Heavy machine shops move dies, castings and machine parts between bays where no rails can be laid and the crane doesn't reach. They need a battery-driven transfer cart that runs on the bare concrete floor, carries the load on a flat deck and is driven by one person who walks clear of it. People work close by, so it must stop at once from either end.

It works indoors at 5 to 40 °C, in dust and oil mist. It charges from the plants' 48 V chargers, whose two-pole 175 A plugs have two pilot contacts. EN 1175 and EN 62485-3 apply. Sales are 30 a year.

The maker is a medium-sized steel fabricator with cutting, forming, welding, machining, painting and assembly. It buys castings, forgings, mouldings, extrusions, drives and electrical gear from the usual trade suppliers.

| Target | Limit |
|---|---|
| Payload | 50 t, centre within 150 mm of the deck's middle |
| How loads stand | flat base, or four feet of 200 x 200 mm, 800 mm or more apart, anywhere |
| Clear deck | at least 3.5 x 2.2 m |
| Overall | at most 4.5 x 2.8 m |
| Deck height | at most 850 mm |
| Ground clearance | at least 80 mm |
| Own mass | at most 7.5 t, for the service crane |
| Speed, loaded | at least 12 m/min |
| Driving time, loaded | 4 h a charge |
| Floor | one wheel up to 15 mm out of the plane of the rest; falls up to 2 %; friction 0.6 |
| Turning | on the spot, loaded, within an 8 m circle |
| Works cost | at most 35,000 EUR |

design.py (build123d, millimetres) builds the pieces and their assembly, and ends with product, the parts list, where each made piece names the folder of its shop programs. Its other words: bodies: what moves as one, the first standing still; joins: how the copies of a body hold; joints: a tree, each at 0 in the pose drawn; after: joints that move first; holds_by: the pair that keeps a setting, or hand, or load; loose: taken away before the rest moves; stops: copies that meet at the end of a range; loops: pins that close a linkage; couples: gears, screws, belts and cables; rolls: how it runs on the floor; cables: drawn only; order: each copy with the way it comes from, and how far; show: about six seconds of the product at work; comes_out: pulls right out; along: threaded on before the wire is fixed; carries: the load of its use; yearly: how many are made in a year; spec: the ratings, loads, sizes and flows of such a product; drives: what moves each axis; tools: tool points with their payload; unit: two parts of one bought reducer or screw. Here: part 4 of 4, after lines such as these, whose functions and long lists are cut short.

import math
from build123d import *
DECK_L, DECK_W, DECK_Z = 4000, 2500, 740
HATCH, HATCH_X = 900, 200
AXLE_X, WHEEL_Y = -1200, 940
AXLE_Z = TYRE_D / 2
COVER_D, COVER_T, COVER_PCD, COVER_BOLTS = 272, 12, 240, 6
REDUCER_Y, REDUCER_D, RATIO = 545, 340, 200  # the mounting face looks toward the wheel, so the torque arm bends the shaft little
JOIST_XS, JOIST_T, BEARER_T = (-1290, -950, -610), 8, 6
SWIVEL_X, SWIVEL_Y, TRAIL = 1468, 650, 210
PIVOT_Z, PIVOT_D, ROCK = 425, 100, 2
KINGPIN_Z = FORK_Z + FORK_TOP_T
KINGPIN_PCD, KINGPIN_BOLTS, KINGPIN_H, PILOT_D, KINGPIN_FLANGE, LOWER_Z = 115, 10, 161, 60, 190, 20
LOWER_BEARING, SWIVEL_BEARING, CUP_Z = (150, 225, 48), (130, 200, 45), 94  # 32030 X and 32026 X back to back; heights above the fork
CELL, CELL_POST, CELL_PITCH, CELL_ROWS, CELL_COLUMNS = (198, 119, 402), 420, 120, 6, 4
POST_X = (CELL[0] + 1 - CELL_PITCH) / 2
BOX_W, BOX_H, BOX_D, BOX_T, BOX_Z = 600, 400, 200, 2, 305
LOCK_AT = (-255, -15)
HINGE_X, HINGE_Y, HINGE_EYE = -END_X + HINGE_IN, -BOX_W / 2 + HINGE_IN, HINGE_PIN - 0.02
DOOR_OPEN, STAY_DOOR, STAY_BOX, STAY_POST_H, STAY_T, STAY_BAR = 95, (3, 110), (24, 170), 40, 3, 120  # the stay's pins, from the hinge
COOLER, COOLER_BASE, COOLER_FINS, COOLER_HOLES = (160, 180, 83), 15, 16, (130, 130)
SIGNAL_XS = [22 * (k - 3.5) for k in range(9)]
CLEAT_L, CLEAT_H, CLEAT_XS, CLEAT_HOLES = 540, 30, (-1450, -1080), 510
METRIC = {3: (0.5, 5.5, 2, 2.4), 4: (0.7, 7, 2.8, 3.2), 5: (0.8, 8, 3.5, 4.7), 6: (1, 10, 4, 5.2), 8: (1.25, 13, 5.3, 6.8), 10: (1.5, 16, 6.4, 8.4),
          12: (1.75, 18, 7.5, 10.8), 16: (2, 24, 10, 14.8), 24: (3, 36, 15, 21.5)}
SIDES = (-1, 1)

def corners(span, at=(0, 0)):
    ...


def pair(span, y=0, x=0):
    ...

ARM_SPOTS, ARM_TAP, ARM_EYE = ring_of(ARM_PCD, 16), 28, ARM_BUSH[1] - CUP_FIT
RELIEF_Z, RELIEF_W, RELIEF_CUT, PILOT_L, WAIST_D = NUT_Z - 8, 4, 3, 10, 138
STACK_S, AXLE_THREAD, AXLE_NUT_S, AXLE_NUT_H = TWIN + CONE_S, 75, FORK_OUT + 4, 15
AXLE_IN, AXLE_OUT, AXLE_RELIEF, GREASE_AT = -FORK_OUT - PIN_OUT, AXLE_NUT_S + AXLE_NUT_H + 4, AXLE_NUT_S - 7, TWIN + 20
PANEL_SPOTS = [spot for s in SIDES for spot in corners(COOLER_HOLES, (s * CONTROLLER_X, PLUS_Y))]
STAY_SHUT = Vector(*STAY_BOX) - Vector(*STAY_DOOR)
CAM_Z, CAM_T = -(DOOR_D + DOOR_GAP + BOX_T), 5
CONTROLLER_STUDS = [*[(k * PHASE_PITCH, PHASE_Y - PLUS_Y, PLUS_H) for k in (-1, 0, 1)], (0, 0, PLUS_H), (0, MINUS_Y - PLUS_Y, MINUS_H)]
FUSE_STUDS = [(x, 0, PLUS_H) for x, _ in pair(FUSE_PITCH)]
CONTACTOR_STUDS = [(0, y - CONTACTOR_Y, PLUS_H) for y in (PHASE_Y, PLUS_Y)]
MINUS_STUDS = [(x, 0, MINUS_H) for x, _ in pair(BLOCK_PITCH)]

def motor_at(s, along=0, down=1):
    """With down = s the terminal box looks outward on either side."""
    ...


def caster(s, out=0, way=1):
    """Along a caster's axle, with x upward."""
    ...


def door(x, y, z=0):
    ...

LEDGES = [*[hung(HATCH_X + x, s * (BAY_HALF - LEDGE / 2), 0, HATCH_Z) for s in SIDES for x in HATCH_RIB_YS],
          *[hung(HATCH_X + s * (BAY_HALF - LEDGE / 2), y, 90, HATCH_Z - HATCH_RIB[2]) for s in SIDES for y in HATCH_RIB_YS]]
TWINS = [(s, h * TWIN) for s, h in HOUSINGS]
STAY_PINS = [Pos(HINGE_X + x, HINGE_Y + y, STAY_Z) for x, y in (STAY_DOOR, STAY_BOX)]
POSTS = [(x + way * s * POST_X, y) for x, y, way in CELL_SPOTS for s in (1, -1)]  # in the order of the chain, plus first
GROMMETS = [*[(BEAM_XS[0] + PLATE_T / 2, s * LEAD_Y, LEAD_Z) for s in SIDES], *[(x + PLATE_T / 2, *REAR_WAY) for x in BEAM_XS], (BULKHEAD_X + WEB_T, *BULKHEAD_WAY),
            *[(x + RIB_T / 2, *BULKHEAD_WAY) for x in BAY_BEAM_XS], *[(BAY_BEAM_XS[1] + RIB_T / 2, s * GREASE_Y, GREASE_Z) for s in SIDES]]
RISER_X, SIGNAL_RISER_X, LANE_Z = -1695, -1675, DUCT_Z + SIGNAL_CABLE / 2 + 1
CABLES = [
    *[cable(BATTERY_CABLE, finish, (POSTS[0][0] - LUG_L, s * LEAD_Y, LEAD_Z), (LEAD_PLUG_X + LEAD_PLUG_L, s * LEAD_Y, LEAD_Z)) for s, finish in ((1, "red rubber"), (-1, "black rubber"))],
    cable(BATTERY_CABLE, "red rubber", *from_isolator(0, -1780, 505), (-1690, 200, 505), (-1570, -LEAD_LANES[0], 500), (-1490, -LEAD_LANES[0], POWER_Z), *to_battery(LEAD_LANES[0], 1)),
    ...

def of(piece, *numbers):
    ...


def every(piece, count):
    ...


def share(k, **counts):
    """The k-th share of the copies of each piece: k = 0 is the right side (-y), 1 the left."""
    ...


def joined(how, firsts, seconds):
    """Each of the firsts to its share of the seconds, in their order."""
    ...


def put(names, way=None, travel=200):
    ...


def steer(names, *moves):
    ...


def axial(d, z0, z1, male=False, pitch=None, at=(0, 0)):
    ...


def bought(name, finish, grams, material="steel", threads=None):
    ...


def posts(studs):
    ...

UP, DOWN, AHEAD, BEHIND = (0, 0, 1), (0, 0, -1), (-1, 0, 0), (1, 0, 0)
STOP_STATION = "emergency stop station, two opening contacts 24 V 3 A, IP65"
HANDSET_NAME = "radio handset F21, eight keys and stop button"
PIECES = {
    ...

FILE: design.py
    "Battery cell": bought("valve-regulated lead-acid traction cell, AGM, 2 V 480 Ah", "#2c2c2c plastic", 28000, "PP", [axial(10, CELL_POST, CELL_POST - 22, at=at) for at in pair(2 * POST_X)]),
    "Post lug": bought("crimp lug 70 mm2 M10", "tin", 40, "copper"),
    "Battery lug": bought("crimp lug 70 mm2 M8", "tin", 40, "copper"),
    "Phase lug": bought("crimp lug 35 mm2 M8", "tin", 22, "copper"),
    "Battery isolator": bought("enclosed battery isolator switch 48 V 400 A, lockable, IP65", "red plastic", 950, "PA6-GF30 V0"),
    "Grommet": bought("cable grommet 30/20", "black rubber", 8, "rubber EPDM"),
    "Lock body": bought("quarter-turn cabinet lock 19 mm", "#303030 paint", 30, "zinc", [axial(19, 0, -16, True, 1)]),
    "Lock spindle": bought("quarter-turn cabinet lock 19 mm", "#303030 paint", 25, "zinc", [axial(5, CAM_Z - CAM_T + 0.2, CAM_Z + 9)]),
    "Lock cam": bought("ramped cam for a quarter-turn lock, 8 mm square", "zinc steel", 16),
    "Lock nut": bought("panel nut M19x1", "zinc steel", 7, threads=[axial(19, 0, 4, pitch=1)]),
    "Legend plate": bought("legend plate for 22 mm switches", "aluminium", 3, "aluminium"),
    "Key switch": bought("key switch head 22 mm, with two keys", "chrome", 70, "zinc", [axial(22, 0, -18, True, 1.5)]),
    "Emergency stop button": bought("emergency stop button head 22 mm, mushroom 40", "#e02828 plastic", 50, "PC", [axial(22, 0, -18, True, 1.5)]),
    "Selector switch": bought("selector switch head 22 mm", "#303030 plastic", 40, "PC", [axial(22, 0, -18, True, 1.5)]),
    "Speed knob": bought("panel potentiometer 22 mm, 5 kOhm, with knob", "chrome", 60, "aluminium", [axial(22, 0, -18, True, 1.5)]),
    "Knob nut": bought("panel nut M22x1.5", "zinc steel", 9, threads=[axial(22, 0, 5, pitch=1.5)]),
    "Switch block": bought("contact block with mounting collar 22 mm, two contacts 60 V 6 A", "black plastic", 35, "PA6-GF30 V0", [axial(22, 0, -18, pitch=1.5)]),
    "Battery gauge": bought("battery gauge 48 V, 52 mm", "#262626 plastic", 90, "ABS", [axial(52, 0, -20, True, 1.5)]),
    "Gauge ring": bought("panel ring nut M52x1.5", "black plastic", 8, "PA6", [axial(52, 0, 8, pitch=1.5)]),
    "Motor controller": bought("brushless motor controller 48 V, 150 A lasting, 400 A peak", "#22262c paint", 1700, "aluminium", posts(CONTROLLER_STUDS)),
    "Heat sink": bought("extruded heat sink 160 x 83, 180 long, 0.45 K/W, tapped M6", "black aluminium", 2500, "aluminium", [axial(6, 0, COOLER_BASE - 2, at=spot) for spot in corners(COOLER_HOLES)]),
    "Charging fuse": bought("ANL fuse 100 A 80 V in its holder", "#d8d2c0 plastic", 220, "PBT-GF30 V0", posts(FUSE_STUDS)),
    "Main contactor": bought("DC contactor 48 V 350 A with mirror contact, coil 24 V 12 W", "black plastic", 650, "PBT-GF30 V0", posts(CONTACTOR_STUDS)),
    "Negative block": bought("insulated terminal block 2 x M8, 400 A", "#7a2a20 plastic", 200, "PBT-GF30 V0", posts(MINUS_STUDS)),
    "Mounting rail": bought("mounting rail TS35x7.5, 382 long", "zinc steel", 127),
    "End clip": bought("end clip for TS35", "#9a9a92 plastic", 10, "PA6 V0"),
    "Converter": bought("DC converter 48 V to 24 V 150 W, for TS35", "aluminium", 550, "aluminium"),
    "Control breaker": bought("DC circuit breaker 60 V 6 A, for TS35", "white plastic", 120, "PA6 V0"),

    "PLC": bought("PLC 24 V 5 W, 14 inputs, 10 outputs, 2 analogue outputs, for TS35", "#55606a plastic", 380, "PC-ABS V0"),
    "Safety relay": bought("safety relay 24 V 2 W, two channels, monitored reset, three force-guided paths 6 A, for TS35", "#f2c500 plastic", 190, "PA6 V0"),
    "Terminal strip": bought("terminal strip 32 x 4 mm2, for TS35", "#9a9a92 plastic", 300, "PA6 V0"),
    "Power gland": bought("cable gland M25x1.5, 9 to 17 mm", "black plastic", 20, "PA6", [axial(25, 0, -9, True, 1.5)]),
    "Power gland nut": bought("gland nut M25x1.5", "black plastic", 4, "PA6", [axial(25, 0, 5, pitch=1.5)]),
    "Signal gland nut": bought("gland nut M12x1.5", "black plastic", 1, "PA6", [axial(12, 0, 4, pitch=1.5)]),
    "Charging socket": bought("two-pole battery socket SBX175 with two pilot contacts, 48 V 175 A", "#c8c8c8 plastic", 160, "PC"),
    "Obstacle sensor": bought("radar obstacle sensor 24 V 2 W, field 120 degrees, 0.1 to 3 m, IP66", "black plastic", 130, "PBT-GF30"),
    "Flasher": bought("amber LED flasher 24 V 2 W with smoked lens, IP66", "#2a2622 plastic", 90, "PC"),
    "Rear stop station": bought(STOP_STATION, "#f2c500 plastic", 130, "PC"),
    "Rear stop button": bought(STOP_STATION, "#e02828 plastic", 40, "PC"),
    "Radio receiver": bought("radio receiver F21 with two stop relays, 24 V 3 W", "#e8741c plastic", 550, "PA6-GF30"),
    "Travel alarm": bought("travel sounder 24 V 4 W, 105 dB", "black plastic", 450, "PC"),
    "Radio handset": bought(HANDSET_NAME, "#22201e plastic", 250, "PA6-GF30"),
    "Handset keypad": bought(HANDSET_NAME, "white plastic", 15, "PC"),
    "Handset stop button": bought(HANDSET_NAME, "#e02828 plastic", 8, "PC"),
}
PIECES["Kingpin"]["threads"] = [axial(SWIVEL_BEARING[0], KINGPIN_H, RELIEF_Z + RELIEF_W, True, 2)]
PIECES["Caster axle"]["threads"] = [axial(AXLE_THREAD, AXLE_OUT, AXLE_RELIEF + RELIEF_W, True, 2)]

DECK, JOISTS = ["Deck plate-1"], every("Joist", len(JOIST_XS))
WELDS = [  # MAG fillet welds
    (DECK, ["Front plate-1", "Rear plate-1", "Front beam-1", "Bulkhead-1", *every("Side plate", 2), *every("Inner web", 2), "Cross beam-1", "Vented beam-1", *JOISTS, *every("Fascia", 2),
            *every("Hatch stiffener", 2), *every("Bay beam", 2), *every("Rock stop", 2), *every("Pivot block", 2), *every("Box hanger", 2)]),
    *[([plate], every(web, 2)) for plate, web in (("Front plate-1", "Side plate"), ("Rear plate-1", "Side plate"), ("Bulkhead-1", "Side plate"), ("Front plate-1", "Inner web"), ("Bulkhead-1", "Inner web"),
                                                  ("Front beam-1", "Inner web"), ("Cross beam-1", "Inner web"), ("Vented beam-1", "Inner web"), ("Beam flange-2", "Bearer"), ("Beam flange-3", "Bearer"))],
    *[([beam], every(piece, 2)) for beam in every("Bay beam", 2) for piece in ("Side plate", "Rock stop")],
    (["Inner web-1", "Side plate-1", "Inner web-2", "Side plate-2"], every("Saddle", 4)),
    (every("Saddle", 4), every("Saddle rib", 8)),
    ([*every("Side plate", 2), *every("Inner web", 2)], every("Doubler", 8)),
    *[(every("Side plate", 2), every(piece, count)) for piece, count in (("Arch tie", 2), ("Lifting lug", 4), ("Lifting block", 4), ("Outrigger", 12), ("Diaphragm", 10), ("Girder flange", 2))],
    *[(every("Inner web", 2), every(piece, count)) for piece, count in (("Arch tie", 2), ("Diaphragm", 10), ("Girder flange", 2))],
    *[([web], JOISTS) for web in every("Inner web", 2)],
    (["Front beam-1", "Cross beam-1", "Vented beam-1"], every("Beam flange", 3)),
    *[(["Bulkhead-1", "Rear plate-1"], every(piece, 2)) for piece in ("Bay flange", "Pivot block")],
    *[([plate], every("Pivot rib", 2)) for plate in (*DECK, *every("Bay beam", 2), *every("Pivot block", 2))],
    ([*every("Hatch stiffener", 2), "Cross beam-1", "Vented beam-1"], every("Hatch ledge", len(LEDGES))),
    *[([plate], every("Clevis lug", 4)) for plate in ("Cross beam-1", "Beam flange-2", *DECK)],
    (DECK, every("Diaphragm", 10)),
    (DECK, every("Lifting block", 4)),
    (of("Saddle", 2, 4, 1, 3), every("Doubler", 8)),
    (["Front beam-1", "Cross beam-1"], ["Cable tray-1"]),
    (["Front plate-1"], [*of("Window bracket", 1, 2), "Isolator pad-1"]),
    (["Rear plate-1"], [*of("Window bracket", 3, 4, 5), *every("Grease block", 2)]),
    (every("Bearer", 2), every("Tray nut", 4)),
    (every("Torque arm", 2), every("Arm eye", 2)),
    (["Hatch plate-1"], every("Hatch rib", 4)),
    *[([plate], [*every("Beam web", 2), *every("Swivel boss", 2)]) for plate in ("Beam plate-1", "Beam sole-1")],
    (every("Beam web", 2), ["Pivot tube-1"]),
    (every("Fork plate", 2), every("Fork leg", 4)),
    (every("Fork tie", 2), every("Fork leg", 4)),
    (["Battery tray-1"], [*every("Tray foot", 4), *every("Tray lug", 4)]),
    (["Box frame-1"], ["Control box-1", "Seal lip-1", "Stay post-1", *every("Hinge lug", 2)]),
    (["Control box-1", "Door-1"], ["Stay post-1", "Stay lug-1"]),
]
PRESSED = [
    (every("Drive shaft", 2), every("Drive core", 2)), (every("Drive tyre", 2), every("Drive core", 2)), (every("Drive shaft", 2), every("Wheel bearing inner ring", 4)),
    (every("Seal cover", 6), every("Shaft seal", 6)), (every("Drive shaft", 2), every("Reducer spacer", 2)), (every("Arm eye", 2), every("Arm bush", 2)), (["Pivot tube-1"], every("Pivot bush", 2)),
    *[(every("Swivel boss", 2), every(piece, 2)) for piece in ("Lower bearing cup", "Swivel seal", "Swivel bearing cup")],
    *[(every("Caster core", 4), every(piece, count)) for piece, count in (("Caster tyre", 4), ("Caster bearing cup", 8), ("Caster seal", 8))],
    (["Cross beam-1", "Cross beam-1", "Cross beam-1", "Vented beam-1", "Bulkhead-1", *of("Bay beam", 1, 2, 2, 2)], every("Grommet", len(GROMMETS))), (every("Hinge lug", 2), every("Hinge pin", 2)),
    (["Control box-1"], every("Clinch nut", 4)), (["Mounting plate-1"], every("Board standoff", 4)),
]
RAIL_UNITS = ["End clip-2", "Terminal strip-1", "Safety relay-1", "PLC-1", "Control breaker-1", "Converter-1", "End clip-1"]
JOINS = [
    *[join for a, b in WELDS for join in joined("weld", a, b)],
    *[join for a, b in PRESSED for join in joined("press", a, b)],
    *joined("glue", ["Fascia-1", "Fascia-2", "Fascia-2", "Door-1"], ["Name plate-1", "Name plate-2", "Rating plate-1", "Door seal-1"]),
    *joined("clamp", ["Mounting rail-1"], every("End clip", 2)),
    *joined("clamp", every("Reducer output", 2), every("Drive shaft", 2)),
    *joined("clamp", every("Terminal cover", 2), every("Battery fuse", 2)),
    *joined("rests", every("Battery socket", 2), ["Battery lid-1"]),
    *joined("rests", ["Battery tray-1"], every("Battery cell", 24)),
    *joined("rests", ["Battery lid-1"], of("Post bolt", 2, 8, 41, 47)),
    ["Radio handset-1", "Deck plate-1", "rests"],
]


def wheel_steps(wheel, k, s):
    return [put(of(f"{wheel} core", k + 1)), put(of(f"{wheel} tyre", k + 1), (0, s, 0), 270)]


def drive_steps(k, s, side):
    """One drive, built on the bench, then lifted into its saddles and bolted."""
    out, inward = (0, s, 0), (0, -s, 0)
    inner, outer = 2 * k + 1, 2 * k + 2
    bolts = lambda n: share(4 * k + n, Cover_bolt=COVER_BOLTS)
    sealed = lambda n, way: {"group": f"{side} cover {n}", "steps": [put(of("Seal cover", 3 * k + n)), put(of("Shaft seal", 3 * k + n), way, 40)]}
    bearing = lambda n: of("Wheel bearing outer ring", n) + of("Wheel bearing inner ring", n)
    steps = [
        sealed(1, out), sealed(2, inward), sealed(3, out),
        {"group": f"{side} inner housing", "steps": [put(of("Bearing housing", inner)), put(of("Grease nipple", 7 + inner), DOWN, 20), put([f"@{side} cover 2"], out, 40), put(bolts(1), out, 40), put(bearing(inner), inward, 100),
                                                     put([f"@{side} cover 1"], inward, 40), put(bolts(0), inward, 40)]},
        {"group": f"{side} outer housing", "steps": [put(of("Bearing housing", outer)), put(of("Grease nipple", 7 + outer), DOWN, 20), put([f"@{side} cover 3"], inward, 40), put(bolts(2), inward, 40), put(bearing(outer), out, 100)]},
        {"group": f"{side} wheel", "steps": wheel_steps("Drive", k, s)},
        {"group": f"{side} arm", "steps": [put(share(k, Torque_arm=1)), put(share(k, Arm_eye=1), out, 70), put(share(k, Arm_bush=1), out, 110)]},
        {"group": f"{side} gear motor", "steps": [
            put(share(k, Reducer_case=1, Reducer_output=1, Reducer_input=1)),
            put(share(k, Motor_stator=1, Motor_rotor=1, Brake_coil=1, Brake_pressure_plate=1, Brake_disc=1, Motor_fan=1, Fan_cowl=1, Brake_release_switch=1), BEHIND, 100), put(share(k, Motor_bolt=4), BEHIND, 50),
            put([f"@{side} arm"], out, 130), put(share(k, Arm_bolt=len(ARM_SPOTS)), out, 60), put(share(k, Shrink_disc=1), out, 100)]},
        {"group": f"{side} drive", "steps": [
            put(share(k, Drive_shaft=1)), put(share(k, Wheel_key=1), BEHIND, 40), put([f"@{side} wheel"], out, 400), put(share(k, Wheel_spacer=1), out, 150),
            put([f"@{side} outer housing"], out, 150), put(share(k, Shaft_end_plate=1), out, 40), put(share(k, End_screw__thread_lock=1), out, 50),
            put(share(k, Blind_cover=1), out, 40), put(bolts(3), out, 40),
            put([f"@{side} inner housing"], inward, 360), put(share(k, Reducer_spacer=1), inward, 240), put([f"@{side} gear motor"], inward, 200),
            put(share(k, Housing_shim=4), UP, 40)]},
        put([f"@{side} drive"], DOWN, 600), put(share(k, Clevis_bolt=1), inward, 180), put(share(k, Clevis_nut=1), out, 40)]
    for n, way in ((1, -1), (2, 1)):
        ears, lift = (4 * k + n, 4 * k + n + 2), [way * 27.5, 0, 27.5]
        steps.append(put(of("Housing bolt", *ears), (-way, 0, -1), 120))
        steps += [steer(of(piece, ear), lift, (0, h * s * 84, 0), (way * 100, 0, 0), (0, 0, -300)) for ear, h in zip(ears, SIDES) for piece in ("Housing washer", "Housing nut")]
    return steps


def caster_steps(k, s, side):
    inward, out = (0, -s, 0), (0, s, 0)
    return [
        *[{"group": f"caster wheel {n + 1}", "steps": [
            *wheel_steps("Caster", n, s),
            *[step for end, way in ((2 * n + 1, inward), (2 * n + 2, out)) for step in (put(of("Caster bearing cup", end) + of("Caster bearing cone", end), way, 70), put(of("Caster seal", end), way, 30))]]}
          for n in (2 * k, 2 * k + 1)],
        {"group": f"{side} twin", "steps": [put([f"@caster wheel {2 * k + 1}"]), put(share(k, Caster_spacer=1), out, 40), put([f"@caster wheel {2 * k + 2}"], out, 40)]},
        {"group": f"{side} caster", "steps": [
            put(share(k, Fork_plate=1)), put(share(k, Fork_leg=2), DOWN), put(share(k, Fork_tie=1), AHEAD), put(share(k, Kingpin=1), UP, 40), put(share(k, Kingpin_bolt__thread_lock=KINGPIN_BOLTS), DOWN, 70),
            put([f"@{side} twin"], DOWN, 350), put(share(k, Caster_axle=1), inward, 400), put(share(k, Caster_sleeve=1), out, 90), put(share(k, Axle_lock_nut=1), out, 40),
            steer(of("Keeper", k + 2), (0, 0, 12), (0, -s * 50, 0)), put(share(k + 1, Keeper_bolt__thread_lock=2), inward, 40),
            put(of("Grease nipple", 2 * k + 4), inward, 20), put(of("Grease nipple", 2 * k + 5), out, 20)]}]


LEFT, RIGHT = (0, 1, 0), (0, -1, 0)
DOOR = share(0, Door=1, Door_seal=1, Stay_lug=1, Stay_screw__thread_lock=1, Lock_body=1, Lock_nut=1, Legend_plate=3, Key_switch=1,
             Emergency_stop_button=1, Selector_switch=1, Speed_knob=1, Switch_block=3, Knob_nut=1, Battery_gauge=1, Gauge_ring=1)
LATCH = share(0, Lock_spindle=1, Lock_cam=1, Cam_screw__thread_lock=1)
ORDER = [  # the frame is welded with the deck face down, then painted and turned over onto stands
    put(DECK),
    put(every("Side plate", 2), DOWN), put(["Bulkhead-1"], DOWN, 530), put(every("Inner web", 2), DOWN, 530), put(["Front plate-1", "Rear plate-1"], DOWN, 530), put(every("Pivot rib", 2), DOWN, 530),
    put(["Front beam-1", "Cross beam-1", "Vented beam-1", *JOISTS, *every("Bay beam", 2), *every("Diaphragm", 10), *every("Arch tie", 2)], DOWN, 530), put(of("Doubler", 5, 6, 7, 8), DOWN, 530),
    put([*every("Hatch stiffener", 2), *every("Lifting block", 4), *every("Grease block", 2), *every("Rock stop", 2), *every("Pivot block", 2), *every("Box hanger", 2), *every("Window bracket", 5), "Isolator pad-1", *every("Clevis lug", 4), "Cable tray-1"], DOWN, 530),
    put(every("Hatch ledge", len(LEDGES)), DOWN, 530),
    put([*every("Girder flange", 2), *every("Bay flange", 2), *every("Saddle", 4)], DOWN, 320), put(every("Beam flange", 3), DOWN), put(every("Bearer", 2), DOWN), put(every("Tray nut", 4), DOWN, 50),
    *[step for k, s in enumerate(SIDES) for step in (
        put(share(k, Lifting_lug=2, Outrigger=6), (0, s, 0)), put(share(k, Doubler=2), (0, s, 0)), put(share(2 * k, Saddle_rib=2), (0, -s, 0)), put(share(2 * k + 1, Saddle_rib=2), (0, s, 0)),
        put(share(k, Fascia=1), (0, s, 0)))],
    put(["Name plate-1"], RIGHT), put(["Name plate-2", "Rating plate-1"], LEFT), put(every("Grommet", len(GROMMETS)), BEHIND, 30), put(every("Cable clip", 2), BEHIND, 30), put(every("Clip screw", 2), BEHIND, 30),
    put(every("Level switch", 2), BEHIND, 40), put(every("Level switch nut", 2), BEHIND, 50), put(of("Grease nipple", 2, 3), BEHIND, 30), steer(of("Hose stud", 3, 4), (-30, 0, 0), (0, 0, -500)),
    *[steer(of("Cable cleat", k + 1), (0, 0, 5), (RISER_X - 40 - CLEAT_XS[k], 0, 0), (0, 0, -500)) for k in (1, 0)], put(every("Cleat bolt", 4), DOWN, 400),
    *[steer(units, (-end * 70, 0, 0), (0, 0, -400)) for end, units in (
        (-1, ["Charging socket-1", "Flasher-1"]), (-1, of("Obstacle sensor", 1, 2)), (1, of("Flasher", 2, 3)), (1, of("Obstacle sensor", 3, 4)), (1, ["Rear stop station-1", "Rear stop button-1"]))],
    put(every("Sensor screw", 10), DOWN, 400), put(["Battery isolator-1"], DOWN, 200), steer(every("Isolator screw", 2), (30, 0, 0), (0, 0, -200)),
    steer(["Radio receiver-1", "Travel alarm-1"], (-45, 0, 0), (0, 0, -300)), steer(every("Fitting screw", 4), (-60, 0, 0), (0, 0, -300)),
    *drive_steps(0, -1, "right"), *drive_steps(1, 1, "left"), *caster_steps(0, -1, "right"), *caster_steps(1, 1, "left"),
    {"group": "levelling beam", "steps": [
        put(["Beam sole-1"]), put(every("Swivel boss", 2), UP), put(["Beam plate-1"], UP), put(["Beam web-1"], AHEAD), put(["Beam web-2"], BEHIND), put(["Pivot tube-1"], AHEAD, 660),
        put(["Pivot bush-1"], AHEAD, 120), put(["Pivot bush-2"], BEHIND, 120), put(["Grease nipple-1"], DOWN, 20),
        *[put(share(k, Lower_bearing_cup=1, Lower_bearing_cone=1), DOWN, 90) for k in (0, 1)], put(every("Swivel seal", 2), DOWN, 30),
        put(["@right caster"], DOWN, 200), put(["@left caster"], DOWN, 200),
        *[put(share(k, Swivel_bearing_cup=1, Swivel_bearing_cone=1), UP, 90) for k in (0, 1)], put(every("Kingpin lock nut", 2), UP, 40),
        put(every("Swivel cap", 2), UP, 20), put(every("Cap bolt", 8), UP, 30), put(["Hose stud-1"], RIGHT, 60), put(["Hose stud-2"], LEFT, 60)]},
    put(["@levelling beam"], DOWN, 520), put(["Pivot pin-1"], BEHIND, 1100), steer(["Keeper-1"], (0, 0, 12), (-50, 0, 0), (0, 0, -400)),
    steer(of("Keeper bolt, thread lock", 1, 2), (-60, 0, 0), (0, 0, -400)),
    {"group": "panel", "steps": [
        put(["Mounting plate-1"]), put(every("Board standoff", 4), BEHIND, 20), put(["Mounting rail-1"], AHEAD), put(every("Rail screw", 2), AHEAD, 30),
        *[put([unit], LEFT, 400) for unit in RAIL_UNITS],
        put([*every("Motor controller", 2), "Charging fuse-1", "Main contactor-1", "Negative block-1", "Interlock board-1"], AHEAD), put([*every("Unit screw", 14), *every("Board screw", 4)], AHEAD, 90),
        put(["Plus bar-1", "Minus bar-1", "Fuse bar-1"], AHEAD), put([*every("Phase lug", 8), *every("Battery lug", 2)], AHEAD), put(every("Terminal bolt, thread lock", 16), AHEAD, 30)]},
    {"group": "door", "steps": [
        put(["Door-1"]), put(["Stay lug-1"], BEHIND), put(["Door seal-1"], BEHIND), put(["Door stay-1"], UP, 20), put(["Stay screw, thread lock-1"], UP, 20),
        put(["Lock body-1", "Lock spindle-1"], AHEAD, 40), put(["Lock nut-1"], BEHIND, 40), put(["Lock cam-1"], BEHIND, 20), put(["Cam screw, thread lock-1"], BEHIND, 20),
        put(every("Legend plate", 3), AHEAD), put(["Key switch-1", "Emergency stop button-1", "Selector switch-1", "Speed knob-1", "Battery gauge-1"], AHEAD, 60),
        put([*every("Switch block", 3), "Knob nut-1", "Gauge ring-1"], BEHIND, 60)]},
    {"group": "control box", "steps": [
        put(["Control box-1"]), put(["Stay post-1"], AHEAD), put(["Box frame-1"], AHEAD), put(["Seal lip-1", *every("Hinge lug", 2)], AHEAD),
        steer(every("Clinch nut", 4), (0, 0, -60), (-250, 0, 0)),
        put([*every("Power gland", 10), *every("Signal gland", len(SIGNAL_XS))], BEHIND, 20), steer([*every("Power gland nut", 10), *every("Signal gland nut", len(SIGNAL_XS))], (-20, 0, 0), (0, 0, -60), (-250, 0, 0)),
        steer(["@panel"], (-15, 0, 0), (0, 0, 20), (-240, 0, 0)), put(every("Heat sink", 2), BEHIND, 20), put(every("Plate screw", len(PANEL_SPOTS)), AHEAD, 30),
        steer(["@door"], (0, -20, 0), (-80, 0, 0)), put(["Hinge pin-1"], DOWN, 20), put(["Hinge pin-2"], UP, 20),
        {**steer(["Stay screw, thread lock-2"], (0, 0, 30), (-150, 0, 0)), "aside": {copy: [-250, 0, 0] for copy in DOOR + LATCH}}]},
    put(["@control box"], AHEAD, 320), *[steer(of("Box bolt", k + 1, k + 3), (0, 0, 30), (0, s * 160, 0), (0, 0, -500)) for k, s in enumerate(SIDES)],
    {"group": "battery", "steps": [
        put(["Battery tray-1"]), put(share(0, Tray_foot=2, Tray_lug=2), RIGHT), put(share(1, Tray_foot=2, Tray_lug=2), LEFT),
        put(every("Battery cell", 24), UP, 450), put([*every("Cell link", 23), *every("Battery fuse", 2)], UP), put(every("Post bolt", len(POSTS)), UP, 40), put(["Battery lid-1"], UP, 60),
        put(every("Post lug", 2), UP, 40), put(of("Post bolt", 49, 50), UP, 40), put(every("Terminal cover", 2), UP, 50)]},
    put(["@battery"], UP, 600), put(every("Tray bolt", 4), UP, 40), *[put(share(k, Battery_socket=1, Battery_plug=1), UP, 120) for k in (0, 1)],
    {"group": "hatch", "steps": [put(["Hatch plate-1"]), put(every("Hatch rib", 4), DOWN), put(["Eye bolt-1"], UP, 40)]},
    put(["@hatch"], UP, 120), put(["Radio handset-1", "Handset keypad-1", "Handset stop button-1"], UP, 60),
]

NAMED_SIDES = (("right", 0, -1), ("left", 1, 1))
CASTERS = [(f"{side} {twin} caster", side) for side, k, s in NAMED_SIDES for twin in ("inner", "outer")]
product = {
    "name": "Trackless battery transfer cart, 50 t",
    "yearly": 30,
    "pieces": PIECES,
    "bodies": {
        "frame": DECK,
        **{f"{side} wheel": share(k, Drive_shaft=1, Drive_core=1, Drive_tyre=1, Wheel_key=1, Wheel_spacer=1, Reducer_spacer=1, Shaft_end_plate=1, End_screw__thread_lock=1,
                                  Wheel_bearing_inner_ring=2, Reducer_output=1, Shrink_disc=1) for side, k, s in NAMED_SIDES},
        **{f"{side} rotor": share(k, Motor_rotor=1, Brake_disc=1, Motor_fan=1, Reducer_input=1) for side, k, s in NAMED_SIDES},
        "levelling beam": share(0, Beam_plate=1, Beam_sole=1, Beam_web=2, Pivot_tube=1, Pivot_bush=2, Swivel_boss=2, Swivel_cap=2, Cap_bolt=8, Lower_bearing_cup=2, Swivel_seal=2, Swivel_bearing_cup=2,
                                Grease_nipple=1, Hose_stud=2),
        **{f"{side} fork": [*share(k, Fork_plate=1, Fork_leg=2, Fork_tie=1, Kingpin=1, Kingpin_bolt__thread_lock=KINGPIN_BOLTS, Kingpin_lock_nut=1, Lower_bearing_cone=1, Swivel_bearing_cone=1, Caster_axle=1,
                                   Caster_bearing_cone=4, Caster_spacer=1, Caster_sleeve=1, Axle_lock_nut=1), *share(k + 1, Keeper=1, Keeper_bolt__thread_lock=2), *of("Grease nipple", 2 * k + 4, 2 * k + 5)]
           for side, k, s in NAMED_SIDES},
        **{f"{name} wheel": share(n, Caster_core=1, Caster_tyre=1, Caster_bearing_cup=2, Caster_seal=2) for n, (name, side) in enumerate(CASTERS)},
        "stay": ["Door stay-1"],
        "door": DOOR,
        "latch": LATCH,
        "hatch": share(0, Hatch_plate=1, Hatch_rib=4),
        "eye bolt": ["Eye bolt-1"],
    },
    "joins": JOINS,
    "joints": [
        *[{"name": f"{side} wheel", "type": "hinge", "on": "frame", "moves": f"{side} wheel", "at": [AXLE_X, s * WHEEL_Y, AXLE_Z], "axis": LEFT} for side, k, s in NAMED_SIDES],
        *[{"name": f"{side} rotor", "type": "hinge", "on": "frame", "moves": f"{side} rotor", "at": list(motor_at(s).position), "axis": BEHIND} for side, k, s in NAMED_SIDES],
        {"name": "rock", "type": "hinge", "on": "frame", "moves": "levelling beam", "at": [SWIVEL_X, 0, PIVOT_Z], "axis": BEHIND, "range": [-ROCK, ROCK], "holds_by": "load"},
        *[{"name": f"{side} swivel", "type": "hinge", "on": "levelling beam", "moves": f"{side} fork", "at": [SWIVEL_X, s * SWIVEL_Y, KINGPIN_Z], "axis": UP} for side, k, s in NAMED_SIDES],
        *[{"name": name, "type": "hinge", "on": f"{side} fork", "moves": f"{name} wheel", "at": list(caster(*at).position), "axis": LEFT} for (name, side), at in zip(CASTERS, TWINS)],
        {"name": "door", "type": "hinge", "on": "frame", "moves": "door", "at": [HINGE_X, HINGE_Y, BOX_Z], "axis": UP, "range": [0, DOOR_OPEN], "after": {"latch": 90}, "holds_by": "hand"},
        {"name": "stay", "type": "hinge", "on": "door", "moves": "stay", "at": list(STAY_PINS[0].position), "axis": UP},
        {"name": "latch", "type": "hinge", "on": "door", "moves": "latch", "at": list(door(*LOCK_AT).position), "axis": AHEAD, "range": [0, 90], "holds_by": ["Lock cam-1", "Box frame-1"]},
        {"name": "hatch", "type": "slide", "on": "frame", "moves": "hatch", "at": [HATCH_X, 0, DECK_Z], "axis": UP, "range": [0, 300], "loose": True},
        {"name": "eye bolt", "type": "screw", "on": "hatch", "moves": "eye bolt", "at": [HATCH_X, 0, DECK_Z], "axis": UP, "pitch": METRIC[12][0], "range": [0, 12 * 360], "comes_out": True},
    ],
    "loops": [{"type": "slot", "between": ["stay", "frame"], "at": list(STAY_PINS[1].position), "axis": UP, "along": list(STAY_SHUT.normalized())}],
    "stops": [*[{"joint": "rock", "at": s * ROCK, "between": ["Beam plate-1", f"Rock stop-{k + 1}"]} for side, k, s in NAMED_SIDES],
              {"joint": "door", "at": DOOR_OPEN, "between": ["Door stay-1", "Stay screw, thread lock-2"]}],
    # Both reducers are alike and one is turned over, so the motors run opposite ways in straight travel.
    "couples": [{"follows": f"{side} rotor", "drive": f"{side} wheel", "ratio": s * RATIO, "between": share(k, Reducer_input=1, Reducer_output=1), "unit": True} for side, k, s in NAMED_SIDES],
    "drives": [{"joint": f"{side} wheel", "by": share(k, Motor_stator=1, Motor_rotor=1), "rated": 6250, "peak": 19300, "speed": 45, "brake": True} for side, k, s in NAMED_SIDES],
    "rolls": {"along": [1, 0, 0], "wheels": [*[[f"{side} wheel", f"Drive tyre-{k + 1}"] for side, k, s in NAMED_SIDES], *[[name, f"Caster tyre-{n + 1}"] for n, (name, side) in enumerate(CASTERS)]]},
    "tools": [{"on": "Deck plate-1", "at": [0, 0, DECK_Z], "payload_kg": 50000}],  # the load is spread over deck and hatch, about their middle
    "carries": [{"on": [*DECK, "Hatch plate-1"], "newtons": 490500}],
    "cables": CABLES,
    "order": ORDER,
    "show": [
        {"move": {"roll": -1200}, "seconds": 2},
        {"move": {"roll": -500, "right swivel": 180, "left swivel": 180}, "seconds": 1.5},
        {"move": {"roll": 700}, "seconds": 2},
        {"move": {"roll": 0, "right swivel": 0, "left swivel": 0}, "seconds": 1.5},
    ],
    "spec": {"size": [None, DECK_W, None], "grams": 6000000, "volts": 48, "watts": 4000, "run_hours": 4},
}
